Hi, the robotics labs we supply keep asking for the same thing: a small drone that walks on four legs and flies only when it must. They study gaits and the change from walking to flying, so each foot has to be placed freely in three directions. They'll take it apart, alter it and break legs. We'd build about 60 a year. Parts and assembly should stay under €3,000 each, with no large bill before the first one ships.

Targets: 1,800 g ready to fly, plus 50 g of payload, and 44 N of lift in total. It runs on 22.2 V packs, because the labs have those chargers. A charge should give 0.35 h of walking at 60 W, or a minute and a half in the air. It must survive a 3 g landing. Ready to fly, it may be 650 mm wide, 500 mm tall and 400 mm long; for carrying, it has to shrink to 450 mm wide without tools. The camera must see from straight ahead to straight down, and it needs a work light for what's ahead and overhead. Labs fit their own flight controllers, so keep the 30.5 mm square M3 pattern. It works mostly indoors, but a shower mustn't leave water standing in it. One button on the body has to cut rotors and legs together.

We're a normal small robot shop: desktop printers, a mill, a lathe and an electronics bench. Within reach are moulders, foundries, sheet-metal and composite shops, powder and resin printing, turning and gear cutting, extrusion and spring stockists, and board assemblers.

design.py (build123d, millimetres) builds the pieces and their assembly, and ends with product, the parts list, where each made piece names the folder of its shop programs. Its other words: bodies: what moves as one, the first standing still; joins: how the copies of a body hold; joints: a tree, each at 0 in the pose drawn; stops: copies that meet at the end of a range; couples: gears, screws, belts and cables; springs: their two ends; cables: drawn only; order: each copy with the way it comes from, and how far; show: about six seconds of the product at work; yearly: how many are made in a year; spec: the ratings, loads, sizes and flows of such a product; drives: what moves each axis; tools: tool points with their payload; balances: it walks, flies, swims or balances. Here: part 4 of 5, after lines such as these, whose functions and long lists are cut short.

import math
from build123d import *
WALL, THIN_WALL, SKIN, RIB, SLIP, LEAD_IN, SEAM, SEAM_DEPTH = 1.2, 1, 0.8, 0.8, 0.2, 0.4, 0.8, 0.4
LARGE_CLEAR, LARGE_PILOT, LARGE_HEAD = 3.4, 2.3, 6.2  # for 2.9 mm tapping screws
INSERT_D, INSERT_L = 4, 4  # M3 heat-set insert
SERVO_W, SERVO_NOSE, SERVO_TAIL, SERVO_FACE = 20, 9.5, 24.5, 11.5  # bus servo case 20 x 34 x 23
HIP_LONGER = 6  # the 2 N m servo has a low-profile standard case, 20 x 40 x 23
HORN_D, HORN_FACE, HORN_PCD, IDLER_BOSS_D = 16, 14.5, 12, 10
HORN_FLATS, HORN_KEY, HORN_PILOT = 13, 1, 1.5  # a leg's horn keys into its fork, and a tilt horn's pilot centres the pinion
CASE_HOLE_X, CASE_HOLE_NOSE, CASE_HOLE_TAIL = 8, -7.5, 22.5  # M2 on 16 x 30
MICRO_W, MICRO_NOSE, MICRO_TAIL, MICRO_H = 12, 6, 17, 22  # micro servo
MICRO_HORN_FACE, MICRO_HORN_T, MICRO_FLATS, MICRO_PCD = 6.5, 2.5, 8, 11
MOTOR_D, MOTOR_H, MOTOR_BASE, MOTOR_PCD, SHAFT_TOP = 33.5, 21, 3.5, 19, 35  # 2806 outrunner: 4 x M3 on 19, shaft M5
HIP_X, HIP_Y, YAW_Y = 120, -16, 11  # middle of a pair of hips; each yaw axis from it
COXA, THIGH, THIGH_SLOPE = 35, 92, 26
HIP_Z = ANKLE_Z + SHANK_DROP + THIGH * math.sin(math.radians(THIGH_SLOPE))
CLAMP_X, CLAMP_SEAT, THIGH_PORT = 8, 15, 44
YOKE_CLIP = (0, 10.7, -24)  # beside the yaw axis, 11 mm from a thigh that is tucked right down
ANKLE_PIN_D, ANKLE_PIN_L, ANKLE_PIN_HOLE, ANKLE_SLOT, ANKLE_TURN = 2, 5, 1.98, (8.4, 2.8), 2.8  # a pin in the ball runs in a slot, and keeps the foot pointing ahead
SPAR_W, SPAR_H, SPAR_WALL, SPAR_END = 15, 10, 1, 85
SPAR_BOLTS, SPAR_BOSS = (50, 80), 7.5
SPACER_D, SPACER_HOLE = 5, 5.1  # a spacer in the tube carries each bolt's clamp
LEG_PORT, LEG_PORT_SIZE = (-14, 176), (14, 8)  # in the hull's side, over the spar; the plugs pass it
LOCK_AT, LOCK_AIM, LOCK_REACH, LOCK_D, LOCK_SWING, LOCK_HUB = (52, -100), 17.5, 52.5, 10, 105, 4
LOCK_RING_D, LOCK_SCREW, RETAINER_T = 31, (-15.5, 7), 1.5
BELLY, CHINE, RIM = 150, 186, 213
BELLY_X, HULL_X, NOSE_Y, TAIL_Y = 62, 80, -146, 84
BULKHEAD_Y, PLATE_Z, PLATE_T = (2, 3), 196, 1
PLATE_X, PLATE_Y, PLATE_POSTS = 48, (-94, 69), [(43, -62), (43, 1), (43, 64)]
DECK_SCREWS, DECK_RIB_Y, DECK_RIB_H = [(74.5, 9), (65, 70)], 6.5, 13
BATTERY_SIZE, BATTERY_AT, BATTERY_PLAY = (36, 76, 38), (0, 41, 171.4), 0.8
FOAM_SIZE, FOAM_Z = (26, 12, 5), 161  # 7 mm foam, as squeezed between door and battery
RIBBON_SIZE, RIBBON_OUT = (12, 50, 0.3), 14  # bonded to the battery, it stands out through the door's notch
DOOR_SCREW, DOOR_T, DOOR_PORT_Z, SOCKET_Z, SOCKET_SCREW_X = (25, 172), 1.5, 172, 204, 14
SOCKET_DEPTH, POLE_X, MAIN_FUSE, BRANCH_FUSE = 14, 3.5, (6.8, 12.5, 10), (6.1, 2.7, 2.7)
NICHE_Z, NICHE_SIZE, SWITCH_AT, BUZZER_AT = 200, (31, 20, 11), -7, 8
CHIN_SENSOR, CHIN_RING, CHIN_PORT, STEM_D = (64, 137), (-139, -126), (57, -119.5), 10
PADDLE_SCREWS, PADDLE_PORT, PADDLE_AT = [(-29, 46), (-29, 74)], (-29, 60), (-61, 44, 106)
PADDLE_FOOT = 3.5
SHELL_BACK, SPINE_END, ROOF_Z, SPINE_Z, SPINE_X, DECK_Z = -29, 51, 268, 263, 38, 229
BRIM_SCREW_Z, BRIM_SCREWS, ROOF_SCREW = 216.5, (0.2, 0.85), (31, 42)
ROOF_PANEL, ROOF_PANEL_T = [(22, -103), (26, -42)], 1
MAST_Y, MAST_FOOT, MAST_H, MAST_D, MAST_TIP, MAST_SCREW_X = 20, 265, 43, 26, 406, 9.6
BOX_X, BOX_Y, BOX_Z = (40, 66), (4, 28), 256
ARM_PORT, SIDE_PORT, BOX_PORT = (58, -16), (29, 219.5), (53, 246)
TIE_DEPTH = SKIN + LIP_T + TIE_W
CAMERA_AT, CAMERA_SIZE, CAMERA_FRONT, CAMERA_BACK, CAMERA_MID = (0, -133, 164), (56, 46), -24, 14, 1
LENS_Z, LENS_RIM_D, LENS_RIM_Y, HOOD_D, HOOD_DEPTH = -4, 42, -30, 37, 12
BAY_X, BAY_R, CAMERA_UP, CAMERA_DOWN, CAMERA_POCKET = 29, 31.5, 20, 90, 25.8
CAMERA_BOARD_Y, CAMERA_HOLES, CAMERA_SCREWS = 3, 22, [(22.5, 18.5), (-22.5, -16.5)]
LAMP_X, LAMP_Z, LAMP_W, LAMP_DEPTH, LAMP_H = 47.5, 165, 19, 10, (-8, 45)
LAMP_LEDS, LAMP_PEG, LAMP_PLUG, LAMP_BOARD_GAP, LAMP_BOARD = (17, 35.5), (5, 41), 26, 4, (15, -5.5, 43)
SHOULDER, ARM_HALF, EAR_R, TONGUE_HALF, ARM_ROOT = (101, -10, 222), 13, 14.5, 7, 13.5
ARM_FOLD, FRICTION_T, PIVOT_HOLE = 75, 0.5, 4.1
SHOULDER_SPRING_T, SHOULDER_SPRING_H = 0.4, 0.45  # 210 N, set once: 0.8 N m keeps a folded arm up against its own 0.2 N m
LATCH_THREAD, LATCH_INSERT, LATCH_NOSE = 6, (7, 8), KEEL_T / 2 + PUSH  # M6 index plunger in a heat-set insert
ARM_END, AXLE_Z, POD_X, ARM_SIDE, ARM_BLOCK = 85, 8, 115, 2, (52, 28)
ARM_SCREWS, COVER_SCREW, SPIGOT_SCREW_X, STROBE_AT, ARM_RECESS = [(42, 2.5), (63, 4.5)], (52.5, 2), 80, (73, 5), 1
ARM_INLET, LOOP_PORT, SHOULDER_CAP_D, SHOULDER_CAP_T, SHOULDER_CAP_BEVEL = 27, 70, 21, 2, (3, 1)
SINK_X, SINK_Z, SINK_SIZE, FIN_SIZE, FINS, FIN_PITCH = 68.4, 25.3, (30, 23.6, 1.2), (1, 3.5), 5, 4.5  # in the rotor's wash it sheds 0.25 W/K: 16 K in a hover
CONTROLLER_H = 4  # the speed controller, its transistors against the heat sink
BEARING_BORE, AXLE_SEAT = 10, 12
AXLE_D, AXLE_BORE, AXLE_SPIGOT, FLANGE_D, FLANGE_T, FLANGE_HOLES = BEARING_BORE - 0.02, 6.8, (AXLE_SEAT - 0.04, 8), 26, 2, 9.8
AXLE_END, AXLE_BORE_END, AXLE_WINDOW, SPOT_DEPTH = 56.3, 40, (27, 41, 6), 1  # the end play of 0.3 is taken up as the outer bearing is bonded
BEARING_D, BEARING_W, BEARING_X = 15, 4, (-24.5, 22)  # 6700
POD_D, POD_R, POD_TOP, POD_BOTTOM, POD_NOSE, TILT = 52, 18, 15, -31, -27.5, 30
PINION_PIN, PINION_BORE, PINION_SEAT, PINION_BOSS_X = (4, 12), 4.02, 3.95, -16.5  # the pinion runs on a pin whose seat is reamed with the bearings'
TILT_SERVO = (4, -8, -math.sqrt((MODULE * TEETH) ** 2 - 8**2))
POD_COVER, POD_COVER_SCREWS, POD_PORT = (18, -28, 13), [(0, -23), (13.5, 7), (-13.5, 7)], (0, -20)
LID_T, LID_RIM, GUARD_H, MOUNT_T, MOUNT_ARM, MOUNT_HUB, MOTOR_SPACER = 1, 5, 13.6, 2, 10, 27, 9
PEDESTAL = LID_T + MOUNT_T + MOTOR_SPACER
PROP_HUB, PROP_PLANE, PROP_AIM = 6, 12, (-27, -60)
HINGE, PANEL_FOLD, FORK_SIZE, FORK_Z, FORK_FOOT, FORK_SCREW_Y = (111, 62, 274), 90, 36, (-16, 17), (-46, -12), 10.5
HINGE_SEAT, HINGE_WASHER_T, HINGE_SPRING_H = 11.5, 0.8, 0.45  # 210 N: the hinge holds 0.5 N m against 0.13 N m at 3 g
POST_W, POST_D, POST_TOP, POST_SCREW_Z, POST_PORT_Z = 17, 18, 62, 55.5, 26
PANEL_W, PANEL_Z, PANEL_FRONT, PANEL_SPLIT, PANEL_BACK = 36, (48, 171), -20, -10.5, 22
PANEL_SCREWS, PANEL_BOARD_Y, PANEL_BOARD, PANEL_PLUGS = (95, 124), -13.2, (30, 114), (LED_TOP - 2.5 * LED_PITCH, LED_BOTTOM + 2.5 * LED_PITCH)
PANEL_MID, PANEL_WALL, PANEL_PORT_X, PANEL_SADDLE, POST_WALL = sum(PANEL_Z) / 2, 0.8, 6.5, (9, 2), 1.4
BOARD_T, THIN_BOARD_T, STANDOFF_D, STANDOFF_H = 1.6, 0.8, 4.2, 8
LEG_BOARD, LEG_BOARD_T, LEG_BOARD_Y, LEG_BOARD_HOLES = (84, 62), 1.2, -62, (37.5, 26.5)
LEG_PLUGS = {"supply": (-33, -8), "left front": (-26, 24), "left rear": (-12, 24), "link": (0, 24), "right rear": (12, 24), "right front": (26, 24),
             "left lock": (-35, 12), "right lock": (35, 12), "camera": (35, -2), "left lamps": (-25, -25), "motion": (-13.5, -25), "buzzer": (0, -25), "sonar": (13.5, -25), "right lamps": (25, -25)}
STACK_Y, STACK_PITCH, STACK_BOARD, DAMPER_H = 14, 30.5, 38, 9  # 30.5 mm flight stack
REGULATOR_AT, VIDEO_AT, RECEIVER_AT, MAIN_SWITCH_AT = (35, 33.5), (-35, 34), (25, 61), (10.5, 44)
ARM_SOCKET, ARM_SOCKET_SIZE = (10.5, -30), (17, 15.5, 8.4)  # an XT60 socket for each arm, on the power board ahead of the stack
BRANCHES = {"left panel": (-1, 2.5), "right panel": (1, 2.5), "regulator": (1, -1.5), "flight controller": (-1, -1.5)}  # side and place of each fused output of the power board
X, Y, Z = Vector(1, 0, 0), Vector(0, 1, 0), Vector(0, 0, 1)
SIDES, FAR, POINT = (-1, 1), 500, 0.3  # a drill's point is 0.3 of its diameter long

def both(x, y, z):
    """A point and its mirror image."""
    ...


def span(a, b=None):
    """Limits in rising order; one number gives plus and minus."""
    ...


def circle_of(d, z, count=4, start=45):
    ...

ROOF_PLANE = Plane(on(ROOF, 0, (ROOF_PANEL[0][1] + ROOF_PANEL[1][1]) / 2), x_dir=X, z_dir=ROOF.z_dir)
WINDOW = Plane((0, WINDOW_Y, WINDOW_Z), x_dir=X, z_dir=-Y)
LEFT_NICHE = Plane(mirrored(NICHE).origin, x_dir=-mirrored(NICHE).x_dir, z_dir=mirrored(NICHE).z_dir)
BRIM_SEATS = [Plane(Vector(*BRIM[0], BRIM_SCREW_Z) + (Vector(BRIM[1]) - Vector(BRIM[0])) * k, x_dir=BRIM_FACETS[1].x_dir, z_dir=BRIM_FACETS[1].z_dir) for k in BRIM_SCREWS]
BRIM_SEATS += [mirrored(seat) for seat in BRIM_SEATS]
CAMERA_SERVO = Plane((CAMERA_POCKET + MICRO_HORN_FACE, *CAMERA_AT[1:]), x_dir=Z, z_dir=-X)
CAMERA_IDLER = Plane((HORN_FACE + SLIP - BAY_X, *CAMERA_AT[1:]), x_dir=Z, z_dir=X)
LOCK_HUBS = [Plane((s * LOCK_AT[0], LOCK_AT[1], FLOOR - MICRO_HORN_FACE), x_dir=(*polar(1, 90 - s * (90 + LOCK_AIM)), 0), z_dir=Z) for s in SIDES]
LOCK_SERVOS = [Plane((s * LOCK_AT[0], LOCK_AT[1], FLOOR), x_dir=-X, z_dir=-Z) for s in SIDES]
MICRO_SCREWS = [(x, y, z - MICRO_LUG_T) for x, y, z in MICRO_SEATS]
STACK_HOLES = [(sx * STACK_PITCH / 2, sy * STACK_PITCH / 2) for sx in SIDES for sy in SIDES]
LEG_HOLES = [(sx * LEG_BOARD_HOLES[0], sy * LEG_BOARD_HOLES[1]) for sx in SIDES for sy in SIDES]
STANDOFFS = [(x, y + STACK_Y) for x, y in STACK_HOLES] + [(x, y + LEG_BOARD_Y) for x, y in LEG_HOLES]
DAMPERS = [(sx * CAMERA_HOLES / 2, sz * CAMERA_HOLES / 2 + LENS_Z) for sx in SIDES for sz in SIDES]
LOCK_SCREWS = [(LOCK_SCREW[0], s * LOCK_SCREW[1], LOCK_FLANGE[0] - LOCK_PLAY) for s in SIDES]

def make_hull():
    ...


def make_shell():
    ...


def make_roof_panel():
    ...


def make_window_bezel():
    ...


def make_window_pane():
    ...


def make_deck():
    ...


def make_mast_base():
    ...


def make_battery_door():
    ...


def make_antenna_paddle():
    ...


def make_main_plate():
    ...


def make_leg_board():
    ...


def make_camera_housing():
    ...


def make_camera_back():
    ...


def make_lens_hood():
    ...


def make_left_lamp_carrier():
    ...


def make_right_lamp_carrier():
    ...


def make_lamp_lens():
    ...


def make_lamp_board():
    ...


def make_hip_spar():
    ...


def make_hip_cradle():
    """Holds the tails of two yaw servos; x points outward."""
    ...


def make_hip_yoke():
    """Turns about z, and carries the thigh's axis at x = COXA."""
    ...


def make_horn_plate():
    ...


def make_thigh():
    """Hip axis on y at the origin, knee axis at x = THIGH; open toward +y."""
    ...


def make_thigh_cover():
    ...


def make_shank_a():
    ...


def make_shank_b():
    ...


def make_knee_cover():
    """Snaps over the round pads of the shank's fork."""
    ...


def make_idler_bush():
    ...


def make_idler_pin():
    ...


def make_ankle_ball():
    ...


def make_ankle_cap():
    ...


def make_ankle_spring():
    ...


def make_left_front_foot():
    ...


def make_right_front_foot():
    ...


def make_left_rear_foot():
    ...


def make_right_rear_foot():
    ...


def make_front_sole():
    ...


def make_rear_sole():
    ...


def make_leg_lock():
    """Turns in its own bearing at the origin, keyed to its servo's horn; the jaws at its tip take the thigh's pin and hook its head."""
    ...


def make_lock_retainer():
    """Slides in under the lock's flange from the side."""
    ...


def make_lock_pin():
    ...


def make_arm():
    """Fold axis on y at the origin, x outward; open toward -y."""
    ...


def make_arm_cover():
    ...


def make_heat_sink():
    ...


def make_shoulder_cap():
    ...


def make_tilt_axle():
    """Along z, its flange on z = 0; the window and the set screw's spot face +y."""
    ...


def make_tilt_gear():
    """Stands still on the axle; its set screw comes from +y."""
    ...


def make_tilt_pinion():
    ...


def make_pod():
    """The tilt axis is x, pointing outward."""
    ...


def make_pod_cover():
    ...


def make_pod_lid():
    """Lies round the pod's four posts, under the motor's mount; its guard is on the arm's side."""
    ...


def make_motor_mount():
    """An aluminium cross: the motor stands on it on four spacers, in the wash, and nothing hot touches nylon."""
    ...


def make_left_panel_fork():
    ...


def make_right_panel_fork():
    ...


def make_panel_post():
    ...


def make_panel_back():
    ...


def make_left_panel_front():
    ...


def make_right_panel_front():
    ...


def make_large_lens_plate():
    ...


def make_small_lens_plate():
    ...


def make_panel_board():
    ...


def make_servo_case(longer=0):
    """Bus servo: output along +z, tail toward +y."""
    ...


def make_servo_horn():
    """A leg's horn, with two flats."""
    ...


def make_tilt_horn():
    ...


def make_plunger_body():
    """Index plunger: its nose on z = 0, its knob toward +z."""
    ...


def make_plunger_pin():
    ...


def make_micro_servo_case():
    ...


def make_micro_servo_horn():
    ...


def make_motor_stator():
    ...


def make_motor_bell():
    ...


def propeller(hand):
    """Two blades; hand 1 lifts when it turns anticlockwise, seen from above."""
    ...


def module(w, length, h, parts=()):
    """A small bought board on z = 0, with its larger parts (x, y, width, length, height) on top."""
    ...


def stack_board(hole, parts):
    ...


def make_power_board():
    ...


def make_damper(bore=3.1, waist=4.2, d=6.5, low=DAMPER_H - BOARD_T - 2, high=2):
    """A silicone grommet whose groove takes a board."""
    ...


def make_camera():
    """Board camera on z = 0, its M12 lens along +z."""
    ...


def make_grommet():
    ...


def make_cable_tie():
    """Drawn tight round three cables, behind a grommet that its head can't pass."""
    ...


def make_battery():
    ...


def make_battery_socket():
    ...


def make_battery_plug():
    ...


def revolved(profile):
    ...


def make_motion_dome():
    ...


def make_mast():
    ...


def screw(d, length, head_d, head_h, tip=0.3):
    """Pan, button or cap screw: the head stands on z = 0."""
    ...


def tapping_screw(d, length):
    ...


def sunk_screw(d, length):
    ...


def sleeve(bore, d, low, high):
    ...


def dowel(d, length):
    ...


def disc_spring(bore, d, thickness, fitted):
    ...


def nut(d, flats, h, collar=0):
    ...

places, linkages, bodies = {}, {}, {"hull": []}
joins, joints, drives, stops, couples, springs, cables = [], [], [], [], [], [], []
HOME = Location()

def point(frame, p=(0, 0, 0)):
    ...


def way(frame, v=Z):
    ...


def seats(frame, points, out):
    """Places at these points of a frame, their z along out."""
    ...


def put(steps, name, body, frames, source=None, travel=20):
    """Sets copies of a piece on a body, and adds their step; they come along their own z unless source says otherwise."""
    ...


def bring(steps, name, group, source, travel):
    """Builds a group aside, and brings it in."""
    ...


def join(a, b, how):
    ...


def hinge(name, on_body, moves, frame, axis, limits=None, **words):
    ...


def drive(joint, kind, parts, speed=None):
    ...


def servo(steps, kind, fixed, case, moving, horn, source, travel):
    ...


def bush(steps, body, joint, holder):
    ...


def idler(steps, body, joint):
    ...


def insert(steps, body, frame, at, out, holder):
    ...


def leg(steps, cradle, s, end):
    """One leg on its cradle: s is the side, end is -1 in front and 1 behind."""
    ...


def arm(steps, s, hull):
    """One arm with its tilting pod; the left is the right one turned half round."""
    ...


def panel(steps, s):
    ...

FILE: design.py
def nose(steps, hull):
    """Camera, lamps and chin sensors."""
    eye, pivot, case = Pos(CAMERA_AT), CAMERA_IDLER.location, CAMERA_SERVO.location
    camera_steps, back_steps, board_steps = [], [], []
    housing = put(camera_steps, "Camera housing", "camera", eye)
    insert(camera_steps, "camera", eye, [(-BAY_X + SLIP, 0, 0)], -X, housing)
    join(put(camera_steps, "Lens hood", "camera", seats(eye, [(0, LENS_RIM_Y + 0.5, LENS_Z)], Y), [0, -1, 0], 14), housing, "glue")
    put(board_steps, "Camera", "camera", eye * Plane((0, CAMERA_BOARD_Y, LENS_Z), x_dir=X, z_dir=-Y).location)
    put(board_steps, "Camera damper", "camera", seats(eye, [(x, CAMERA_BOARD_Y + 3.5, z) for x, z in DAMPERS], -Y), [0, 1, 0], 8)
    put(back_steps, "Camera back", "camera", eye)
    bring(back_steps, "camera board", board_steps, [0, -1, 0], 5)
    put(back_steps, "Damper screw", "camera", seats(eye, [(x, CAMERA_BOARD_Y - BOARD_T - 1.5, z) for x, z in DAMPERS], -Y), travel=15)
    bring(camera_steps, "camera insert", back_steps, [0, 1, 0], 40)
    put(camera_steps, "Cover screw", "camera", seats(eye, [(x, CAMERA_BACK + THIN_WALL, z) for x, z in CAMERA_SCREWS], Y), travel=8)
    bush(steps, "hull", pivot, hull)
    bring(steps, "camera head", camera_steps, [0, 0, -1], 42)
    idler(steps, "camera", pivot)
    parts = servo(steps, "Micro servo", "hull", case, "camera", case, None, 0)
    steps[-1] = {"put": steps[-1]["put"], "path": [[5.5, 0, 0], [0, 9, 0], [0, 0, 11], [0, 25, 0], [0, 0, 50]]}
    join(parts[1], housing, "glue")  # the horn stays in its keyed pocket when the servo is drawn off
    put(steps, "Cover screw", "hull", seats(case, MICRO_SCREWS, -Z), travel=8)
    hinge("camera tilt", "hull", "camera", eye, X, [-CAMERA_UP, CAMERA_DOWN])
    drive("camera tilt", "Micro servo", parts, 100)
    for s, side in zip(SIDES, ("left", "right")):
        lamp, lamp_steps = Pos(s * LAMP_X, NOSE_Y, LAMP_Z), []
        carrier = put(lamp_steps, f"{side.capitalize()} lamp carrier", "hull", lamp)
        for name, z in zip(("Amber lens", "White lens"), LAMP_LEDS):
            join(put(lamp_steps, name, "hull", seats(lamp, [(0, -LAMP_DEPTH, z)], -Y), travel=4), carrier, "glue")
        put(lamp_steps, "Lamp board", "hull", lamp * Plane((0, -LAMP_BOARD_GAP, 0), x_dir=X, z_dir=-Y).location, [0, 1, 0], 8)
        bring(steps, f"{side} lamps", lamp_steps, [0, -1, 0], 24)
        put(steps, "Frame screw", "hull", seats(lamp, [(0, 2.5 - LAMP_DEPTH, 0)], -Y), travel=15)
        join(put(steps, "Motion dome" if s < 0 else "Sonar", "hull", seats(HOME, [(s * CHIN_SENSOR[0], CHIN_RING[0], CHIN_SENSOR[1])], -Y), travel=14), hull, "glue")
    for name, x in (("Arming switch", SWITCH_AT), ("Buzzer", BUZZER_AT)):
        join(put(steps, name, "hull", LEFT_NICHE.location * Pos(x, 0, -NICHE_SIZE[2]), travel=22), hull, "glue")


def leg_locks(steps):
    """Each lock goes in open, is swung onto its pin, and then takes its servo from above."""
    for s, side, plane, hub in zip(SIDES, ("left", "right"), LOCK_SERVOS, LOCK_HUBS):
        lock, body = hub.location, f"{side} lock"
        put(steps, "Leg lock", body, lock, [0, 0, -1], 8)
        steps[-1]["turn"] = {"at": point(lock), "axis": way(lock, Z * s), "angle": LOCK_SWING}
        put(steps, "Lock retainer", "hull", lock * Pos(0, 0, LOCK_SCREWS[0][2] - RETAINER_T), way(lock, -X), 24)
        put(steps, "Cover screw", "hull", seats(lock, [(x, y, z - RETAINER_T) for x, y, z in LOCK_SCREWS], -Z), travel=8)
        parts = servo(steps, "Micro servo", "hull", plane.location, body, lock * Plane((0, 0, MICRO_HORN_FACE), x_dir=X, z_dir=-Z).location, [0, 0, 1], 70)
        put(steps, "Cover screw", "hull", seats(plane.location, MICRO_SCREWS, -Z), travel=8)
        hinge(f"{side} leg lock", "hull", body, lock, Z * s, [0, LOCK_SWING])
        drive(f"{side} leg lock", "Micro servo", parts)


def electronics(steps):
    top, board_z = PLATE_Z + PLATE_T, PLATE_Z + STANDOFF_H
    plate_steps, flight_steps = [], []
    plate = put(plate_steps, "Main plate", "hull", Pos(0, 0, PLATE_Z))
    join(put(plate_steps, "Standoff", "hull", [Pos(*p, PLATE_Z) for p in STANDOFFS], [0, 0, -1], 10), plate, "press")
    bring(steps, "chassis plate", plate_steps, [0, 0, 1], 25)
    put(steps, "Cover screw", "hull", [Pos(p) for x, y in PLATE_POSTS for p in both(x, y, top)], travel=8)
    for name, at in (("Servo regulator", REGULATOR_AT), ("Main switch", MAIN_SWITCH_AT), ("Video transmitter", VIDEO_AT), ("Radio receiver", RECEIVER_AT)):
        join(put(steps, name, "hull", Pos(*at, top)), plate, "glue")  # on heat-conducting, insulating tape: the plate is their heat sink
    put(steps, "Leg board", "hull", Pos(0, LEG_BOARD_Y, board_z))
    put(steps, "Short screw with thread lock", "hull", [Pos(x, y + LEG_BOARD_Y, board_z + LEG_BOARD_T) for x, y in LEG_HOLES], travel=8)
    power = put(steps, "Power board", "hull", Pos(0, STACK_Y, board_z))
    for name, (s, y) in zip(("Branch fuse", "Branch fuse", "Regulator fuse", "Controller fuse"), BRANCHES.values()):
        join(put(steps, name, "hull", Pos(s * (STACK_BOARD - BRANCH_FUSE[0] - 1) / 2, STACK_Y + y, board_z + BOARD_T + BRANCH_FUSE[2] / 2), travel=4), power, "solder")
    put(flight_steps, "Flight controller", "hull", Pos(0, STACK_Y, board_z + DAMPER_H - 2))
    put(flight_steps, "Stack damper", "hull", [Pos(x, y + STACK_Y, board_z + BOARD_T) for x, y in STACK_HOLES], [0, 0, -1], 10)
    bring(steps, "flight board", flight_steps, [0, 0, 1], 20)
    put(steps, "Stack screw with thread lock", "hull", [Pos(x, y + STACK_Y, board_z + BOARD_T + DAMPER_H) for x, y in STACK_HOLES])


def covers(steps):
    deck_steps, shell_steps, mast_steps = [], [], []
    deck = put(deck_steps, "Deck", "hull", HOME)
    for s in SIDES:
        for at, out, along in (((s * ARM_PORT[0], ARM_PORT[1], DECK_Z), Z, Y), ((s * BOX_PORT[0], BOX_Y[1], BOX_PORT[1]), Y, X), ((s * HULL_X, *SIDE_PORT), X * s, Y)):
            port = Plane(at, x_dir=along, z_dir=out)
            join(put(deck_steps, "Grommet", "hull", port.location, travel=5), deck, "snap")
            put(deck_steps, "Cable tie", "hull", port.offset(-TIE_DEPTH).location, list(-out), 3)  # pulled tight once the cables are in
        panel(deck_steps, s)
    bring(steps, "rear deck", deck_steps, [0, 0, 1], 30)
    put(steps, "Frame screw", "hull", [Pos(p) for x, y in DECK_SCREWS for p in both(x, y, RIM + 2)], travel=25)
    join(put(steps, "Screw plug", "hull", [Pos(p) for x, y in DECK_SCREWS for p in both(x, y, DECK_Z)], travel=12), deck, "press")  # keeps rain out of the screw wells
    shell, lid = put(shell_steps, "Shell", "hull", HOME), ROOF_PLANE.offset(-ROOF_PANEL_T).location
    roof = put(shell_steps, "Roof panel", "hull", lid, travel=4)
    join(roof, shell, "glue")
    join(put(shell_steps, "Satellite receiver", "hull", lid * Pos(0, 10, 0) * Rot(180, 0, 0), travel=10), roof, "glue")
    bezel = put(shell_steps, "Window bezel", "hull", WINDOW.location)
    join(bezel, shell, "glue")
    join(put(shell_steps, "Window pane", "hull", WINDOW.offset(1).location, travel=4), bezel, "glue")
    join(put(shell_steps, "Range finder", "hull", WINDOW.offset(-THIN_WALL).location * Pos(0, -1, 0) * Rot(0, 180, 0), travel=4), shell, "glue")
    foot = Pos(0, MAST_Y, MAST_FOOT)
    put(mast_steps, "Mast base", "hull", foot)
    put(mast_steps, "Mast antenna", "hull", foot * Pos(0, 0, MAST_H), travel=10)
    put(mast_steps, "Mast nut", "hull", foot * Pos(0, 0, MAST_H - 5.5), [0, 0, -1], 40)
    bring(shell_steps, "mast", mast_steps, [0, 0, 1], 6)
    put(shell_steps, "Cover screw", "hull", seats(foot, both(MAST_SCREW_X, 0, -THIN_WALL), -Z), travel=8)
    bring(steps, "top shell", shell_steps, [0, 0, 1], 45)
    put(steps, "Cover screw", "hull", [Pos(p) for p in both(*ROOF_SCREW, SPINE_Z + 2)], travel=10)
    for seat in BRIM_SEATS:
        put(steps, "Cover screw", "hull", seat.location, travel=8)


def build():
    steps = []
    hull = put(steps, "Hull", "hull", HOME)
    insert(steps, "hull", HOME, both(DOOR_SCREW[0], TAIL_Y, DOOR_SCREW[1]), Y, hull)
    spar = Pos(0, HIP_Y, HIP_Z)

    def bolts(points):
        put(steps, "Long screw", "hull", seats(spar, [(x, 0, -SPAR_BOSS) for x in points], -Z), travel=28)
        put(steps, "Lock nut M3", "hull", seats(spar, [(x, 0, SPAR_BOSS) for x in points], Z), travel=6)

    spar_steps = []
    put(spar_steps, "Hip spar", "hull", spar)
    put(spar_steps, "Spar spacer", "hull", [spar * Pos(p) for x in SPAR_BOLTS for p in both(x, 0, SPAR_WALL - SPAR_H / 2)], travel=10)
    bring(steps, "spar", spar_steps, [1, 0, 0], 170)
    bolts(span(SPAR_BOLTS[0]))
    nose(steps, hull)
    port = Plane((0, TAIL_Y, SOCKET_Z), x_dir=X, z_dir=Y).location
    socket = put(steps, "Battery socket", "hull", port, travel=16)
    put(steps, "Cover screw", "hull", seats(port, both(SOCKET_SCREW_X, 0, 2), Z), travel=8)
    paddle_steps = []
    paddle = put(paddle_steps, "Antenna paddle", "hull", HOME)
    join(put(paddle_steps, "Patch antenna", "hull", seats(Pos(PADDLE_AT), [(0, -10, 3)], -Z), travel=8), paddle, "glue")
    bring(steps, "video antenna", paddle_steps, [0, 0, -1], 5)
    put(steps, "Frame screw", "hull", seats(HOME, [(*p, BELLY - PADDLE_FOOT) for p in PADDLE_SCREWS], -Z), travel=12)
    for s in SIDES:
        pair_steps, cradle = [], Location((s * HIP_X, HIP_Y, HIP_Z), (0, 0, 90 - s * 90))
        put(pair_steps, "Hip cradle", "hull", cradle)
        for end in SIDES:
            leg(pair_steps, cradle, s, end)
        bring(steps, f"{'left' if s < 0 else 'right'} legs", pair_steps, [s, 0, 0], 16)
        bolts([s * SPAR_BOLTS[1]])
    leg_locks(steps)
    electronics(steps)
    join(put(steps, "Main fuse", "hull", Pos(POLE_X, TAIL_Y - SOCKET_DEPTH - MAIN_FUSE[1] / 2, SOCKET_Z), [0, -1, 0], 5), socket, "solder")
    for s in SIDES:
        arm(steps, s, hull)
    covers(steps)
    battery_steps = []
    battery = put(battery_steps, "Battery", "hull", Pos(BATTERY_AT))
    ribbon = Pos(0, TAIL_Y + RIBBON_OUT - RIBBON_SIZE[1] / 2, BATTERY_AT[2] + (BATTERY_SIZE[2] + RIBBON_SIZE[2]) / 2)
    join(put(battery_steps, "Battery ribbon", "hull", ribbon, travel=3), battery, "glue")
    bring(steps, "pack", battery_steps, [0, 1, 0], 85)
    door = Plane((0, TAIL_Y, DOOR_SCREW[1]), x_dir=-X, z_dir=Y).location
    door_steps = []
    lid = put(door_steps, "Battery door", "hull", door)
    join(put(door_steps, "Battery pad", "hull", door * Pos(0, FOAM_Z - DOOR_SCREW[1], -FOAM_SIZE[2] / 2), [0, -1, 0], 6), lid, "glue")
    bring(steps, "door", door_steps, [0, 1, 0], 10)
    put(steps, "Door screw", "hull", seats(door, both(DOOR_SCREW[0], 0, DOOR_T), Z), travel=8)
    join(put(steps, "Battery plug", "hull", port, travel=10), socket, "press")  # held by its sprung contacts, and pulled by hand
    for s, side, aim in zip(SIDES, ("left", "right"), PROP_AIM):
        hub = linkages[side][2] * Pos(0, 0, MOTOR_H) * Rot(0, 0, aim)
        put(steps, f"{side.capitalize()} propeller", f"{side} rotor", hub, travel=16)
        put(steps, "Lock nut M5", f"{side} rotor", hub * Pos(0, 0, PROP_HUB), travel=10)
    return steps


order = build()


# ================================================================ harness
# Rails
#   22.2 V, 33 A in a hover and 118 A with every drive at its peak: battery (130 A), 12 AWG leads, 120 A plug outside the tail, 125 A fuse, main switch, power board.
#   Stop button: the arming switch in the left niche closes the main switch's enable loop. Pressed out, or with a lead broken, it cuts rotors, tilt servos and legs alike.
#   22.2 V, fused on the power board: 12 A for the servo regulator (10 A at stall), 4 A for the flight controller (1.6 A), 0.5 A for each light panel (0.1 A).
#   7.4 V, 25 A (24.1 A with all servos stalled): servo regulator, 14 AWG pair, XT60 inlet of the leg board; there a 6.3 A fuse for each leg, and a 3 A fuse for all thin leads.
#   7.4 V, 8 A: the flight controller's own servo supply, from its 22.2 V branch, so that a stalled leg cannot stop the tilt servos.
#   5 V, 3 A: power board, by a lead of its own that also carries the current signal, to the flight controller, and on to camera, radios, strobes, range finder and loudspeaker.
#   5 V and 3.3 V, 0.2 A: regulators of the leg board, for its controller, the chin sensors and the buzzer.
# Drives and sensors
#   Rotors, 15 A each in a hover and 53 A at peak torque, for seconds: XT60 plug, 14 AWG pair and control lead in the arm's bundle, 60 A speed controller, the motor's own three
#   silicone leads on bullet plugs. The speed controller is set to stop at 29,000 rpm. No encoder, no brake.
#   Tilt servos, 2 A each: the control lead, which runs on through the hollow axle. Their encoders answer on the same bus.
#   Leg servos, 1.7 A a leg in the mean and 5.5 A at stall: one bus plug of the leg board for each leg, 22 AWG, chained yaw, pitch, knee. Their encoders answer on the same bus.
#   They have no brakes: before it is switched off, the controller crouches with the shanks upright. The thighs then settle against their yokes, 36 degrees up,
#   and the robot rests on its four feet, the antenna paddle 8 mm off the floor.
#   Lock and camera servos, 0.7 A each; nose lamps, buzzer, motion sensor, sonar: a plug each on the leg board.
#   Light panels, 22.2 V, 0.1 A each: the front bundle feeds the board and dims the lower cluster; the rear one dims the upper cluster, and serves the video antenna (left) or loudspeaker (right).
#   Camera, range finder, satellite receiver, radio receiver (disarm switch, landing on loss of signal), video transmitter, leg board: flight controller.
# Every lead has a keyed plug that passes its ports; the grommets are slit, and go round the cables afterwards.
# On the leg board each pin-out has a plug series of its own: Micro-Fit for the legs, XH for the small servos, PH for the lamps, GH for sensors and buzzer, ZH for the link.
# The wires are bedded in silicone where they leave the tilt axle's window
RED, BLACK_LEAD, YELLOW, TAN, CREAM, OLIVE, ASH, VIOLET = (f"{colour} plastic" for colour in ("#7c2820", "#242424", "#8c8060", "#a8927c", "#b8ac98", "#84805c", "#6c6c6a", "#4c4858"))
SLEEVE_D, BUNDLE_D, PHASE_D = 3.8, 3.4, 2.5
POWER_D, FEED_D, COAX_D, BUS_CORE, FINE_CORE = 4.5, 2.2, 1.8, 1.5, 1
LEG_BOARD_TOP, POWER_TOP, FLIGHT_TOP = (PLATE_Z + STANDOFF_H + t for t in (LEG_BOARD_T, BOARD_T, DAMPER_H - 2 + BOARD_T))
MODULE_TOP = PLATE_Z + PLATE_T + 2


def run(body, frame, *stations):
    """Stations (x, y, z) or (x, y, z, direction) in a frame of one body."""
    return [(body, Vector(point(frame, p[:3])), Vector(way(frame, p[3])) if len(p) > 3 else None) for p in stations]


def fixed(*stations):
    return run("hull", HOME, *stations)


def headed(runs):
    """Where a station names no direction, the cable halves the angle between its neighbours."""
    stations = [station for part in runs for station in part]
    for (_, before, _), (body, at, heading), (_, after, _) in zip(stations[:1] + stations, stations, stations[1:] + stations[-1:]):
        if heading is None:
            heading = sum(((b - a).normalized() for a, b in ((before, at), (at, after)) if a != b), Vector())
        yield body, at, heading.normalized()

def cable(d, finish, *runs):
    cables.append({"d": d, "finish": finish, "through": [[body, point(HOME, at), way(HOME, heading)] for body, at, heading in headed(runs)]})


def lead(d, *runs):
    """Three cores in a triangle: plus, minus and signal."""
    cores, side, last = [], Vector(1, 2, 3), Vector()
    for body, at, heading in headed(runs):
        chord, last = (at - last).normalized(), at
        side -= chord * 2 * side.dot(chord)  # the cores keep their places round a bend
        side = (side - heading * side.dot(heading)).normalized()
        cores.append([(body, at + side * u + heading.cross(side) * v, heading) for u, v, _ in circle_of(1.16 * d, 0, 3)])
    for finish, core in zip((RED, BLACK_LEAD, YELLOW), zip(*cores)):
        cable(d, finish, core)


def from_plug(name, rise=5):
    """Leaves a plug of the leg board upward."""
    x, y = LEG_PLUGS[name]
    return fixed((x, y + LEG_BOARD_Y, LEG_BOARD_TOP, Z), (x, y + LEG_BOARD_Y, LEG_BOARD_TOP + rise, Z))


def to_flight(x, y):
    """Comes down onto a plug of the flight controller."""
    return fixed((x, y + STACK_Y, FLIGHT_TOP + 6, -Z), (x, y + STACK_Y, FLIGHT_TOP + 3, -Z))


def wire_supply():
    battery_end, plug_end, bend = BATTERY_AT[1] + BATTERY_SIZE[1] / 2, TAIL_Y + 14, (SOCKET_Z - DOOR_PORT_Z) / 2
    (switch_x, switch_y), (inlet_x, inlet_y), board_end = MAIN_SWITCH_AT, LEG_PLUGS["supply"], STACK_Y + STACK_BOARD / 2 - 1
    cable(POWER_D, BLACK_LEAD, fixed((-POLE_X, TAIL_Y - SOCKET_DEPTH, SOCKET_Z, -Y), (-POLE_X, board_end, POWER_TOP + 2, -Y)))
    cable(POWER_D, RED, fixed((POLE_X, TAIL_Y - SOCKET_DEPTH - MAIN_FUSE[1], SOCKET_Z, -Y), (POLE_X, switch_y + 7, SOCKET_Z - 1, -Y)))
    cable(POWER_D, RED, fixed((POLE_X, switch_y - 5, SOCKET_Z, (0, -1, 0.5)), (POLE_X, board_end, POWER_TOP + 2, -Y)))
    cable(FINE_CORE, BLACK_LEAD, fixed((switch_x - 2, switch_y - 8, MODULE_TOP, Z), (switch_x - 2, board_end, POWER_TOP + 0.5, -Y)))
    button = LEFT_NICHE.location * Pos(SWITCH_AT, 0, -NICHE_SIZE[2])
    for s, finish in zip(SIDES, (BLACK_LEAD, RED)):
        x, feed = s * POLE_X, STACK_Y + BRANCHES["regulator"][1] - 3 * (s < 0)
        cable(POWER_D, finish, fixed((x, battery_end, DOOR_PORT_Z, Y), (x, plug_end, DOOR_PORT_Z, Y), (x, plug_end + bend, DOOR_PORT_Z + bend, Z), (x, plug_end, SOCKET_Z, -Y)))
        cable(FEED_D, finish, fixed((18.5, feed, POWER_TOP + 1.1, X), (27 - s * 1.5, feed, POWER_TOP + 1.1, X), (35 - s * 3, STACK_Y + 3, MODULE_TOP + 2.5, (0, 1, -0.6))))
        pole = (inlet_x, inlet_y + LEG_BOARD_Y - s * 3.6)
        cable(BUNDLE_D, finish, fixed((45, REGULATOR_AT[1] + s * 2, MODULE_TOP + 1, Z), (45, REGULATOR_AT[1] + s * 2 - 2, 209), (33 + s * 2, 12, 222 + s * 2), (20, -30, 228 + s * 2), (-19, pole[1] + 6, 236), (*pole, LEG_BOARD_TOP + 16, -Z), (*pole, LEG_BOARD_TOP, -Z)))
        cable(FINE_CORE, YELLOW, run("hull", button, (s * 2, 0, 0, -Z), (s * 2, 0, -8, -Z)),
              fixed((-44 + s, -96, 216), (-44 + s, -60, 222), (-25 + s, -28, 226), (-10 + s, 30, 228), (switch_x + 6 + s, switch_y, 212, -Z), (switch_x + 6 + s, switch_y, MODULE_TOP + 3, -Z)))
        y = STACK_Y + BRANCHES["flight controller"][1] - 2 * (s < 0)
        cable(BUS_CORE, finish, fixed((-18.5, y, POWER_TOP + 0.8, -X), (-24, y - 3, (POWER_TOP + FLIGHT_TOP) / 2 + 1, Z), (-18.5, y - 6, FLIGHT_TOP + 1.7, X)))
    lead(FINE_CORE, fixed((-9, board_end, POWER_TOP + 1.2, Y), (-9, board_end + 6, (POWER_TOP + FLIGHT_TOP) / 2 + 1.5, Z), (-9, board_end, FLIGHT_TOP + 1.7, -Y)))


def wire_leg(s, end):
    name = f"{'left' if s < 0 else 'right'} {'front' if end < 0 else 'rear'}"
    yoke, thigh = linkages[name]
    plug_x, socket, clip = LEG_PLUGS[name][0], SERVO_TAIL - 3, (YOKE_CLIP[0], s * end * YOKE_CLIP[1], YOKE_CLIP[2])
    by_spar = lambda x, y, z, *heading: (s * x, HIP_Y + end * y, HIP_Z + z, *heading)
    port_y, drop_x = LEG_PORT[0] + end * 2.2, s * (27 - end * 3)
    lead(BUS_CORE, from_plug(name), fixed(((plug_x + drop_x) / 2, -33, 216), (drop_x, -28, 208, -Z), (drop_x, -26, PLATE_Z - 2, -Z), (s * 48, port_y, 181), (s * 68, port_y, LEG_PORT[1], X * s), (s * 76, port_y, LEG_PORT[1], X * s),
                                          by_spar(84, 12, 12), by_spar(87, 18, 4.5), by_spar(90, 12, 2), by_spar(HIP_X - socket, YAW_Y - 3.25, 2, X * s)))
    lead(BUS_CORE, fixed(by_spar(HIP_X - socket, YAW_Y + 3.25, -2, X * -s), by_spar(91.5, 16, -2), by_spar(87, 21, -9, -Z), by_spar(93, 9, -22), by_spar(103, 4, -25)),
          run(f"{name} hip", yoke, (*Vector(clip) - X * 2, X), (*Vector(clip) + X * 2, X), (COXA - 22, clip[1] * 2, -38), (COXA + 10, clip[1] * 2.4, -52)),
          run(f"{name} thigh", thigh, (THIGH_PORT + 4, clip[1] * 1.3, -24), (THIGH_PORT, 0, -12, Z), (socket + HIP_LONGER, 0, -3.25, -X)))
    lead(BUS_CORE, run(f"{name} thigh", thigh, (socket + HIP_LONGER, 0, 3.25, X), (THIGH / 2, 3, 3.25, X), (THIGH - socket, 0, 3.25, X)))


def wire_arm(s):
    side = "left" if s < 0 else "right"
    (root, pod, motor), link, pod_body = linkages[side], f"{side} arm", f"{side} pod"
    pads = SINK_Z - CONTROLLER_H  # the underside of the speed controller
    for k, finish in zip((-1, 0, 1), (TAN, CREAM, ASH)):
        x, y, across_arm = s * ARM_PORT[0], ARM_PORT[1] + k * 3.8, s * k * 3.6 - 3.2
        start = (s * 18.5, STACK_Y - 9, FLIGHT_TOP + 1.7) if k > 0 else (s * STACK_BOARD / 2, STACK_Y + ARM_SOCKET[1] + (k + 0.5) * 7.2, POWER_TOP + ARM_SOCKET_SIZE[2] / 2)
        cable(BUNDLE_D, finish, fixed((*start, X * s), (s * 47, (y + start[1]) / 2, 211), (x, y, DECK_Z - TIE_DEPTH, Z), (x, y, DECK_Z + 1.5, Z), (x + s * 11, y, 241.5, X * s), (s * 101, SHOULDER[1] + s * across_arm, 240, X * s)),
              run(link, root, (ARM_INLET - 2, across_arm, 16, (1, 0, -0.8)), (ARM_BLOCK[0] - 4, across_arm, 9, X), (ARM_BLOCK[0] + 9, across_arm, pads, Z)))
    in_axle = lambda u, v: run(link, root, (ARM_END - AXLE_SPIGOT[1] - 1, u, AXLE_Z + v, X), (ARM_END + AXLE_WINDOW[0], u, AXLE_Z + v, X))
    for k, (u, v) in zip((-1, 0, 1), ((-1.7, -0.1), (0, 1.9), (1.7, -0.1))):
        if s < 0:
            stator = run(pod_body, motor, (3 - 2 * abs(k), k * 2.6, -PEDESTAL, Z), (3 - 2 * abs(k), k * 2.6, 0, Z))
            cable(PHASE_D, ASH, run(link, root, (65 + v, u * 1.5, pads, -Z)), in_axle(u, v), run(pod_body, pod, (5.5 - v * 0.4, u * 0.9, 9.5 + v * 0.6, Z)), stator)
        else:
            x, y = POD_PORT[0] + k * 3, POD_PORT[1]
            cable(PHASE_D, (CREAM, ASH, OLIVE)[k], run(link, root, (LOOP_PORT, -2 + k * 3, pads, -Z), (LOOP_PORT + 1, -2 + k * 3, -8, -Z), (LOOP_PORT + 11 - k, -6 + k * 2, -25 - k * 2)),
                  run(pod_body, pod, (-13, y + 3, -42 - k * 2.8, X), (x, y, POD_BOTTOM + 1, Z), (x, y, -12, Z), (x * 0.9, -11, 4), (x * 0.9, -1.5, POD_TOP - 1, Z), (x * 0.9, -1.5, POD_TOP + PEDESTAL, Z)))
    tail = TILT_SERVO[1] + SERVO_TAIL
    lead(FINE_CORE, run(link, root, (67, 4, pads, -Z)), in_axle(0, -2), run(pod_body, pod, (3, 0, -2, X), (8.5, 0.5, 4.5, Z), (8, 8, 9.5, Y), (TILT_SERVO[0], 17, 1),
                                                                            (TILT_SERVO[0], tail + 4.5, TILT_SERVO[2] + 9, -Z), (TILT_SERVO[0], tail - 2, TILT_SERVO[2] + 3.25, -Y)))
    lead(FINE_CORE, run(link, root, (STROBE_AT[0], -5, pads, -Z), (STROBE_AT[0], -4.5, STROBE_AT[1] + 5, -Z), (STROBE_AT[0], 4 - ARM_HALF, STROBE_AT[1], -Y)))


def wire_panel(s):
    body, hub = f"{'left' if s < 0 else 'right'} panel", Pos(s * HINGE[0], *HINGE[1:])
    board_back, (upper, lower), feed = PANEL_BOARD_Y + THIN_BOARD_T, PANEL_PLUGS, STACK_Y + BRANCHES[body][1]
    for k, front, rear in zip((-1, 0, 1), (CREAM, TAN, TAN), (VIOLET, OLIVE, ASH)):
        u, y = k * 4.1, SIDE_PORT[0] + k * 4.1
        slack = [(-100 + u / 2, y - 3, 231 + k * 2), (-111 + u, 27, 255)] if s < 0 else [(106, y - 2, 221 - k * 2), (122 + k * 2, 23 + k * 3, 238), (115 + u, 23, 262)]
        cable(SLEEVE_D, front, fixed((s * 18.5, feed + 4.1 + u, FLIGHT_TOP + 2 if k > 0 else POWER_TOP + 2, X * s), (s * 28, feed + 4.1 + u, 212 + 3 * (k > 0)), (s * 52, y, 216), (s * (HULL_X - TIE_DEPTH), y, SIDE_PORT[1], X * s),
                                     (s * (HULL_X + 1), y, SIDE_PORT[1], X * s), *slack),
              run("hull", hub, (u, -17, 3, Y)),
              run(body, hub, (u, -4.6, 16, Z), (u, -4.5, POST_TOP - 12, Z), (u, -0.5, POST_TOP + 6.5, Z), (u, board_back, lower, -Y)))
        x, lane = s * (BOX_PORT[0] + u), (-PANEL_PORT_X, 10.6, PANEL_PORT_X)[k + 1]  # the lanes pass the screw towers
        sweep = [(-59 - u, 64, 260 - k * 2.5), (-75 - k, 86 - k * 2, 279 - k * 4), (-98 + k * 2, 91 - k * 2, 292 - k * 3)] if s < 0 else [(55 + u, 52, 247), (70 + k * 2, 74 - k * 3, 247), (96 + u, 86 - k, 256), (109 + u, 92, 280)]
        last = [(lane, board_back + 3, PANEL_MID, -Y), (lane, PANEL_FRONT + THIN_WALL + 3, PANEL_MID, -Y)] if k > 0 else [(lane, 3, PANEL_SCREWS[1] - 2, Z), (u + 2, board_back, upper, -Y)]
        source = [(VIDEO_AT[0] - 10, VIDEO_AT[1] - 12, MODULE_TOP, Z)] if s < 0 < k else [(s * 18.5, STACK_Y + u, FLIGHT_TOP + 2, X * s), (x - s * 15, 12, 218 - k, X * s)]
        cable(SLEEVE_D, rear, fixed(*source, (x, 11, 233.5, Z), (x, BOX_Y[1] - TIE_DEPTH, BOX_PORT[1], Y), (x, BOX_Y[1] + 3, BOX_PORT[1], Y), *sweep),
              run(body, hub, (u, 12, POST_PORT_Z - 3, -Y), (u, 0, POST_PORT_Z + 9, Z), (u, -0.3, POST_TOP + 2, Z), (lane, 3 + 3 * (k == 0), PANEL_SCREWS[0] - 1, Z), *last))


def wire_nose():
    eye, window = Pos(CAMERA_AT), WINDOW.offset(-THIN_WALL - 4).location
    lead(FINE_CORE, run("camera", eye, (0, CAMERA_BOARD_Y, 4, Y), (0, CAMERA_BACK + 2, 4, Y)),
          run("hull", eye, (10, 25, 8), (11, 24, 20), (1, BAY_R + 1, 22, Y), (0, 36.5, 38, Z)), fixed((6, -80, 228), (4, -22, 230)), to_flight(4, -16))
    lead(FINE_CORE, run("hull", window, (8, -1, 0, -Z)), fixed((4, -100, 240), (-4, -22, 234)), to_flight(-4, -16))
    servo_tail = lambda plane: run("hull", plane.location, (0, MICRO_TAIL + 6, 4 - MICRO_H, -Y), (0, MICRO_TAIL, 4 - MICRO_H, -Y))
    lead(FINE_CORE, from_plug("camera"), fixed((46, -72, 216), (55, -92, 198), (51, -109, 180), (50.3, -110.5, 170, -Z)), servo_tail(CAMERA_SERVO)[1:])
    for s, side, plane, sensor in zip(SIDES, ("left", "right"), LOCK_SERVOS, ("motion", "sonar")):
        lead(FINE_CORE, from_plug(f"{side} lock"), fixed((s * 45, -52, 217), (s * 54, -62, 198), (s * 53, -68, 178)), servo_tail(plane))
        lamp = (s * (LAMP_X - 1.5), NOSE_Y - LAMP_BOARD_GAP, LAMP_Z + LAMP_PLUG)
        lead(FINE_CORE, from_plug(f"{side} lamps"), fixed((s * 29, -96, 217), (s * 39, -118, 197), (lamp[0], NOSE_Y + 6, lamp[2], -Y), (*lamp, -Y)))
        lead(FINE_CORE, from_plug(sensor), fixed((s * 20, -98, 219), (s * 46, -110, 192), (s * CHIN_PORT[0], CHIN_PORT[1], 170, -Z), (s * CHIN_PORT[0], CHIN_PORT[1], BELLY - 2, -Z),
                                                           (s * CHIN_SENSOR[0], CHIN_RING[0] + 12, CHIN_SENSOR[1], -Y)))
    lead(FINE_CORE, from_plug("buzzer"), fixed((-12, -100, 222)), run("hull", LEFT_NICHE.location * Pos(BUZZER_AT, 0, -NICHE_SIZE[2]), (0, 1, -9, Z), (0, 0, 0, Z)))


def wire_radios():
    (video_x, video_y), (radio_x, radio_y), (px, py), (x, y, z) = VIDEO_AT, RECEIVER_AT, PADDLE_PORT, PADDLE_AT
    lead(FINE_CORE, from_plug("link"), fixed((0, -20, 226, Y)), to_flight(0, -16))
    lead(FINE_CORE, run("hull", ROOF_PLANE.location, (0, 17, -ROOF_PANEL_T - 6, -Z)), fixed((-6, -30, 243)), to_flight(-8, -16))
    lead(FINE_CORE, fixed((radio_x - 8, radio_y - 3, MODULE_TOP - 0.4, Z), (12, 43, 224)), to_flight(6, 16))
    lead(FINE_CORE, fixed((video_x + 4, video_y + 12, MODULE_TOP, Z), (-20, 39, 227)), to_flight(-8, 16))
    cable(COAX_D, CREAM, fixed((0, MAST_Y, MAST_FOOT + MAST_H - 9, -Z), (0, MAST_Y, SPINE_Z - 4, -Z), (4, 42, 230), (radio_x - 8, radio_y + 3, 210, -Z), (radio_x - 8, radio_y + 3, MODULE_TOP - 0.4, -Z)))
    cable(COAX_D, CREAM, fixed((video_x - 3, video_y + 11, MODULE_TOP, Z), (video_x + 1, 52, 206, Y), (px, py - 1, PLATE_Z, -Z), (px, py, BELLY, -Z), (px, py, z + 14, -Z), (px - 10, py, z + 3.5),
                               (x + 8, py - 2, z, -X), (x, y - 2, z - 0.8, -Y)))


wire_supply()
wire_nose()
wire_radios()
for hand in SIDES:
    wire_arm(hand)
    wire_panel(hand)
    wire_leg(hand, -1)
    wire_leg(hand, 1)

# ================================================================ assembly
def copies(name, shape):
    return [place * shape for place in places[name]]


if __name__ == "__main__":
    assembly = Compound(children=[
        *copies("Hull", make_hull()),  # Hull
        *copies("Shell", make_shell()),  # Shell
        *copies("Deck", make_deck()),  # Deck
        *copies("Roof panel", make_roof_panel()),  # Roof panel
        *copies("Window bezel", make_window_bezel()),  # Window bezel
        *copies("Window pane", make_window_pane()),  # Window pane
        *copies("Mast base", make_mast_base()),  # Mast base
        *copies("Battery door", make_battery_door()),  # Battery door
        *copies("Antenna paddle", make_antenna_paddle()),  # Antenna paddle
        *copies("Main plate", make_main_plate()),  # Main plate
        *copies("Leg board", make_leg_board()),  # Leg board
        *copies("Camera housing", make_camera_housing()),  # Camera housing
        *copies("Camera back", make_camera_back()),  # Camera back
        *copies("Lens hood", make_lens_hood()),  # Lens hood
        *copies("Left lamp carrier", make_left_lamp_carrier()),  # Left lamp carrier
        *copies("Right lamp carrier", make_right_lamp_carrier()),  # Right lamp carrier
        *copies("White lens", make_lamp_lens()),  # White lens
        *copies("Amber lens", make_lamp_lens()),  # Amber lens
        *copies("Lamp board", make_lamp_board()),  # Lamp board
        *copies("Hip spar", make_hip_spar()),  # Hip spar
        *copies("Hip cradle", make_hip_cradle()),  # Hip cradle
        *copies("Hip yoke", make_hip_yoke()),  # Hip yoke
        *copies("Horn plate", make_horn_plate()),  # Horn plate
        *copies("Thigh", make_thigh()),  # Thigh
        *copies("Thigh cover", make_thigh_cover()),  # Thigh cover
        *copies("Shank A", make_shank_a()),  # Shank A
        *copies("Shank B", make_shank_b()),  # Shank B
        *copies("Knee cover", make_knee_cover()),  # Knee cover
        *copies("Idler bush", make_idler_bush()),  # Idler bush
        *copies("Idler pin", make_idler_pin()),  # Idler pin
        *copies("Ankle ball", make_ankle_ball()),  # Ankle ball
        *copies("Ankle cap", make_ankle_cap()),  # Ankle cap
        *copies("Ankle spring", make_ankle_spring()),  # Ankle spring
        *copies("Left front foot", make_left_front_foot()),  # Left front foot
        *copies("Right front foot", make_right_front_foot()),  # Right front foot
        *copies("Left rear foot", make_left_rear_foot()),  # Left rear foot
        *copies("Right rear foot", make_right_rear_foot()),  # Right rear foot
        *copies("Front sole", make_front_sole()),  # Front sole
        *copies("Rear sole", make_rear_sole()),  # Rear sole
        *copies("Leg lock", make_leg_lock()),  # Leg lock
        *copies("Lock retainer", make_lock_retainer()),  # Lock retainer
        *copies("Lock pin", make_lock_pin()),  # Lock pin
        *copies("Arm", make_arm()),  # Arm
        *copies("Arm cover", make_arm_cover()),  # Arm cover
        *copies("Heat sink", make_heat_sink()),  # Heat sink
        *copies("Shoulder cap", make_shoulder_cap()),  # Shoulder cap
        *copies("Tilt axle", make_tilt_axle()),  # Tilt axle
        *copies("Tilt gear", make_tilt_gear()),  # Tilt gear
        *copies("Tilt pinion", make_tilt_pinion()),  # Tilt pinion
        *copies("Pod", make_pod()),  # Pod
        *copies("Pod cover", make_pod_cover()),  # Pod cover
        *copies("Pod lid", make_pod_lid()),  # Pod lid
        *copies("Motor mount", make_motor_mount()),  # Motor mount
        *copies("Left panel fork", make_left_panel_fork()),  # Left panel fork
        *copies("Right panel fork", make_right_panel_fork()),  # Right panel fork
        *copies("Panel post", make_panel_post()),  # Panel post
        *copies("Panel back", make_panel_back()),  # Panel back
        *copies("Left panel front", make_left_panel_front()),  # Left panel front
        *copies("Right panel front", make_right_panel_front()),  # Right panel front
        *copies("Large lens plate", make_large_lens_plate()),  # Large lens plate
        *copies("Small lens plate", make_small_lens_plate()),  # Small lens plate
        *copies("Left panel board", make_panel_board()),  # Left panel board
        *copies("Right panel board", make_panel_board()),  # Right panel board
        *copies("Hip servo case", make_servo_case(HIP_LONGER)),  # Hip servo case
        *copies("Hip servo horn", make_servo_horn()),  # Hip servo horn
        *copies("Joint servo case", make_servo_case()),  # Joint servo case
        *copies("Joint servo horn", make_servo_horn()),  # Joint servo horn
        *copies("Tilt servo case", make_servo_case()),  # Tilt servo case
        *copies("Tilt servo horn", make_tilt_horn()),  # Tilt servo horn
        *copies("Micro servo case", make_micro_servo_case()),  # Micro servo case
        *copies("Micro servo horn", make_micro_servo_horn()),  # Micro servo horn
        *copies("Motor stator", make_motor_stator()),  # Motor stator
        *copies("Motor bell", make_motor_bell()),  # Motor bell
        *copies("Left propeller", propeller(-1)),  # Left propeller
        *copies("Right propeller", propeller(1)),  # Right propeller
        *copies("Speed controller", module(28, 14, BOARD_T, [(x, 0, 12, 12, CONTROLLER_H - BOARD_T) for x in span(7)])),  # Speed controller
        *copies("Arm latch body", make_plunger_body()),  # Arm latch body
        *copies("Arm latch pin", make_plunger_pin()),  # Arm latch pin
        *copies("Strobe", revolved([(0, -4), (2.9, -4), (2.9, 0), (12, 0), (12, 2.5), (11, 3.5), (9, 3.5), (9, 5.5), (8, 6.5), (0, 7)])),  # Strobe
        *copies("Battery", make_battery()),  # Battery
        *copies("Battery socket", make_battery_socket()),  # Battery socket
        *copies("Battery plug", make_battery_plug()),  # Battery plug
        *copies("Battery pad", Box(*FOAM_SIZE)),  # Battery pad
        *copies("Battery ribbon", Box(*RIBBON_SIZE)),  # Battery ribbon
        *copies("Main fuse", Box(*MAIN_FUSE)),  # Main fuse
        *copies("Branch fuse", Box(*BRANCH_FUSE)),  # Branch fuse
        *copies("Regulator fuse", Box(*BRANCH_FUSE)),  # Regulator fuse
        *copies("Controller fuse", Box(*BRANCH_FUSE)),  # Controller fuse
        *copies("Cable tie", make_cable_tie()),  # Cable tie
        *copies("Power board", make_power_board()),  # Power board
        *copies("Main switch", module(22, 20, 2, [(0, 0, 18, 14, 3)])),  # Main switch
        *copies("Flight controller", stack_board(4.2, [(0, 0, 12, 12, 1.5), (0, -16, 20, 5, 3.5), (0, 16, 20, 5, 3.5), (-16, 0, 5, 20, 3.5), (16, 0, 5, 20, 3.5)])),  # Flight controller
        *copies("Servo regulator", module(24, 42, 3, [(0, -6, 15, 15, 8), (0, 12, 16, 8, 7)])),  # Servo regulator
        *copies("Video transmitter", module(22, 28, 2, [(0, 0, 18, 18, 3)])),  # Video transmitter
        *copies("Radio receiver", module(20, 12, 1.6, [(0, 0, 10, 8, 2)])),  # Radio receiver
        *copies("Satellite receiver", module(18, 18, 4, [(0, 0, 20, 20, 2)])),  # Satellite receiver
        *copies("Range finder", module(24, 11, 4, [(0, 0, 10, 6, 3)])),  # Range finder
        *copies("Camera", make_camera()),  # Camera
        *copies("Motion dome", make_motion_dome()),  # Motion dome
        *copies("Sonar", revolved([(0, -12), (5, -12), (5, 0), (6, 0), (6, 6), (7, 7), (7, 10), (4, 10), (4, 8), (2, 8), (2, 9.5), (0, 9.5)])),  # Sonar
        *copies("Arming switch", module(13, 18, 7, [(x, 0, 2.4, 16, 2.5) for x in (-4.2, 0, 4.2)])),  # Arming switch
        *copies("Buzzer", revolved([(0, 0), (6, 0), (6, 8), (5, 9), (1, 9), (1, 7), (0, 7)])),  # Buzzer
        *copies("Mast antenna", make_mast()),  # Mast antenna
        *copies("Patch antenna", module(20, 20, 3)),  # Patch antenna
        *copies("Loudspeaker", revolved([(0, 0), (10, 0), (10, 2.5), (6, 4), (0, 4)])),  # Loudspeaker
        *copies("Grommet", make_grommet()),  # Grommet
        *copies("Screw plug", revolved([(0, -8), (LARGE_HEAD / 2 - 0.5, -8), (LARGE_HEAD / 2, -7), (LARGE_HEAD / 2, 2), (0, 2)])),  # Screw plug
        *copies("Stack damper", make_damper()),  # Stack damper
        *copies("Camera damper", make_damper(2.3, 3.4, 5.5, 3.5, 1.5)),  # Camera damper
        *copies("Shoulder spring", disc_spring(4.2, 8, SHOULDER_SPRING_T, SHOULDER_SPRING_H)),  # Shoulder spring
        *copies("Spar spacer", sleeve(3.2, SPACER_D, 0, SPAR_H - SPAR_WALL)),  # Spar spacer
        *copies("Motor spacer", sleeve(3.2, SPACER_D, 0, MOTOR_SPACER)),  # Motor spacer
        *copies("Axle washer", sleeve(4.3, 12, 0, 1)),  # Axle washer
        *copies("Hinge spring", disc_spring(4.2, 8, 0.4, HINGE_SPRING_H)),  # Hinge spring
        *copies("Hinge washer", sleeve(4.3, 15, 0, FRICTION_T)),  # Hinge washer
        *copies("Friction washer", sleeve(4.3, 24, 0, FRICTION_T)),  # Friction washer
        *copies("Bearing outer ring", sleeve(12.9, BEARING_D, 0, BEARING_W)),  # Bearing outer ring
        *copies("Bearing inner ring", sleeve(BEARING_BORE, 12.5, 0, BEARING_W)),  # Bearing inner ring
        *copies("Case screw with thread lock", sunk_screw(2, 6)),  # Case screw with thread lock
        *copies("Idler screw with thread lock", sunk_screw(3, 10)),  # Idler screw with thread lock
        *copies("Horn screw with thread lock", screw(2, 6, 4, 1.6)),  # Horn screw with thread lock
        *copies("Hub screw with thread lock", screw(2, 6, 4, 1.6)),  # Hub screw with thread lock
        *copies("Pod screw with thread lock", screw(2, 8, 4, 1.6)),  # Pod screw with thread lock
        *copies("Short screw with thread lock", screw(3, 6, 5.7, 1.65)),  # Short screw with thread lock
        *copies("Spigot screw with thread lock", screw(3, 8, 5.7, 1.65)),  # Spigot screw with thread lock
        *copies("Motor screw with thread lock", screw(3, 14, 5.7, 1.65)),  # Motor screw with thread lock
        *copies("Stack screw with thread lock", screw(3, 16, 5.7, 1.65)),  # Stack screw with thread lock
        *copies("Long screw", screw(3, 20, 5.5, 3)),  # Long screw
        *copies("Ankle screw with thread lock", screw(3, 20, 5.5, 3)),  # Ankle screw with thread lock
        *copies("Door screw", revolved([(0, -6), (1.5, -6), (1.5, 0), (5, 0), (5, 3.5), (4.5, 4), (0, 4)])),  # Door screw
        *copies("Axle screw with thread lock", screw(4, 8, 7.6, 2.2)),  # Axle screw with thread lock
        *copies("Hinge bolt", screw(4, 30, 7.6, 2.2)),  # Hinge bolt
        *copies("Plain washer", sleeve(4.3, 9, 0, HINGE_WASHER_T)),  # Plain washer
        *copies("Shoulder bolt", screw(4, 40, 7.6, 2.2)),  # Shoulder bolt
        *copies("Set screw with thread lock", revolved([(0, -5), (1.5, -3.5), (1.5, 0), (0, 0)])),  # Set screw with thread lock
        *copies("Cover screw", tapping_screw(2.2, 6.5)),  # Cover screw
        *copies("Damper screw", tapping_screw(2.2, 13)),  # Damper screw
        *copies("Frame screw", tapping_screw(2.9, 9.5)),  # Frame screw
        *copies("Insert", sleeve(3, INSERT_D, -INSERT_L, 0)),  # Insert
        *copies("Latch insert", sleeve(LATCH_THREAD, LATCH_INSERT[0], -LATCH_INSERT[1], 0)),  # Latch insert
        *copies("Standoff", sleeve(3, STANDOFF_D, 0, STANDOFF_H)),  # Standoff
        *copies("Ankle pin", dowel(ANKLE_PIN_D, ANKLE_PIN_L)),  # Ankle pin
        *copies("Pinion pin", dowel(*PINION_PIN)),  # Pinion pin
        *copies("Lock nut M3", nut(3, 5.5, 2.4, 1.6)),  # Lock nut M3
        *copies("Lock nut M4", nut(4, 7, 3.2, 1.8)),  # Lock nut M4
        *copies("Lock nut M5", nut(5, 8, 4.7, 1.5)),  # Lock nut M5
        *copies("Mast nut", nut(6, 10, 3)),  # Mast nut
    ])


def made(folder, material, finish, **words):
    return {"folder": folder, "material": material, "finish": finish, **words}


def unit(name, finish, grams, **words):
    return {"bought": name, "finish": finish, "grams": grams, **words}


def thread(d, pitch, start, end, male=False):
    return {"male": male, "d": d, "pitch": pitch, "from": list(start), "to": list(end)}


LIGHT, MID, GREY, FOOT, DARK, SLATE, BLACK = (f"{colour} paint" for colour in ("#b8b8b8", "#8e8e8b", "#787875", "#666663", "#4c4c4a", "#3a3a3a", "#262626"))
# The thread lock is a nylon patch, which harms no plastic. The battery's own board balances and watches its cells, but never cuts off in flight: the main fuse
# guards against a short, and the flight controller lands on low voltage. Its balance and thermistor lead is for the charger, and is left out
HIP_SERVO = "low-profile bus servo 7.4 V, 2 N m, coreless motor, metal gears 353:1, 12-bit magnetic encoder"
JOINT_SERVO = "bus servo 7.4 V, 1 N m, coreless motor, metal gears 288:1, 12-bit magnetic encoder"
FAST_SERVO = "bus servo 7.4 V, 0.8 N m, coreless motor, metal gears 181:1, 12-bit magnetic encoder"
MICRO_SERVO = "micro servo 7.4 V, 0.22 N m, metal gears, potentiometer"
MOTOR = "brushless outrunner motor 2806, 1700 rpm/V, 22.2 V, 1100 W"
BEARING = "ball bearing 6700-2RS, 10 x 15 x 4"
PLUNGER = "index plunger M6, steel pin 4 mm, stroke 5 mm, its spring inside, 4 to 10 N"
PROPELLER = "propeller 6 x 4.5 inch, two blades, {}, long-fibre reinforced nylon, to 31,000 rpm"
CASE_THREADS, HIP_THREADS = ([thread(3, 0.5, (0, 0, -HORN_FACE), (0, 0, 7.5 - HORN_FACE))]
                             + [thread(2, 0.4, (x, y, s * SERVO_FACE), (x, y, s * (SERVO_FACE - 5.5))) for s in SIDES for x in span(CASE_HOLE_X) for y in (CASE_HOLE_NOSE, CASE_HOLE_TAIL + longer)]
                             for longer in (0, HIP_LONGER))
TILT_THREADS, HORN_THREADS = ([thread(2, 0.4, (x, y, z), (x, y, SERVO_FACE + SLIP)) for x, y, z in circle_of(HORN_PCD, face)] for face in (HORN_FACE, HORN_FACE + HORN_KEY))
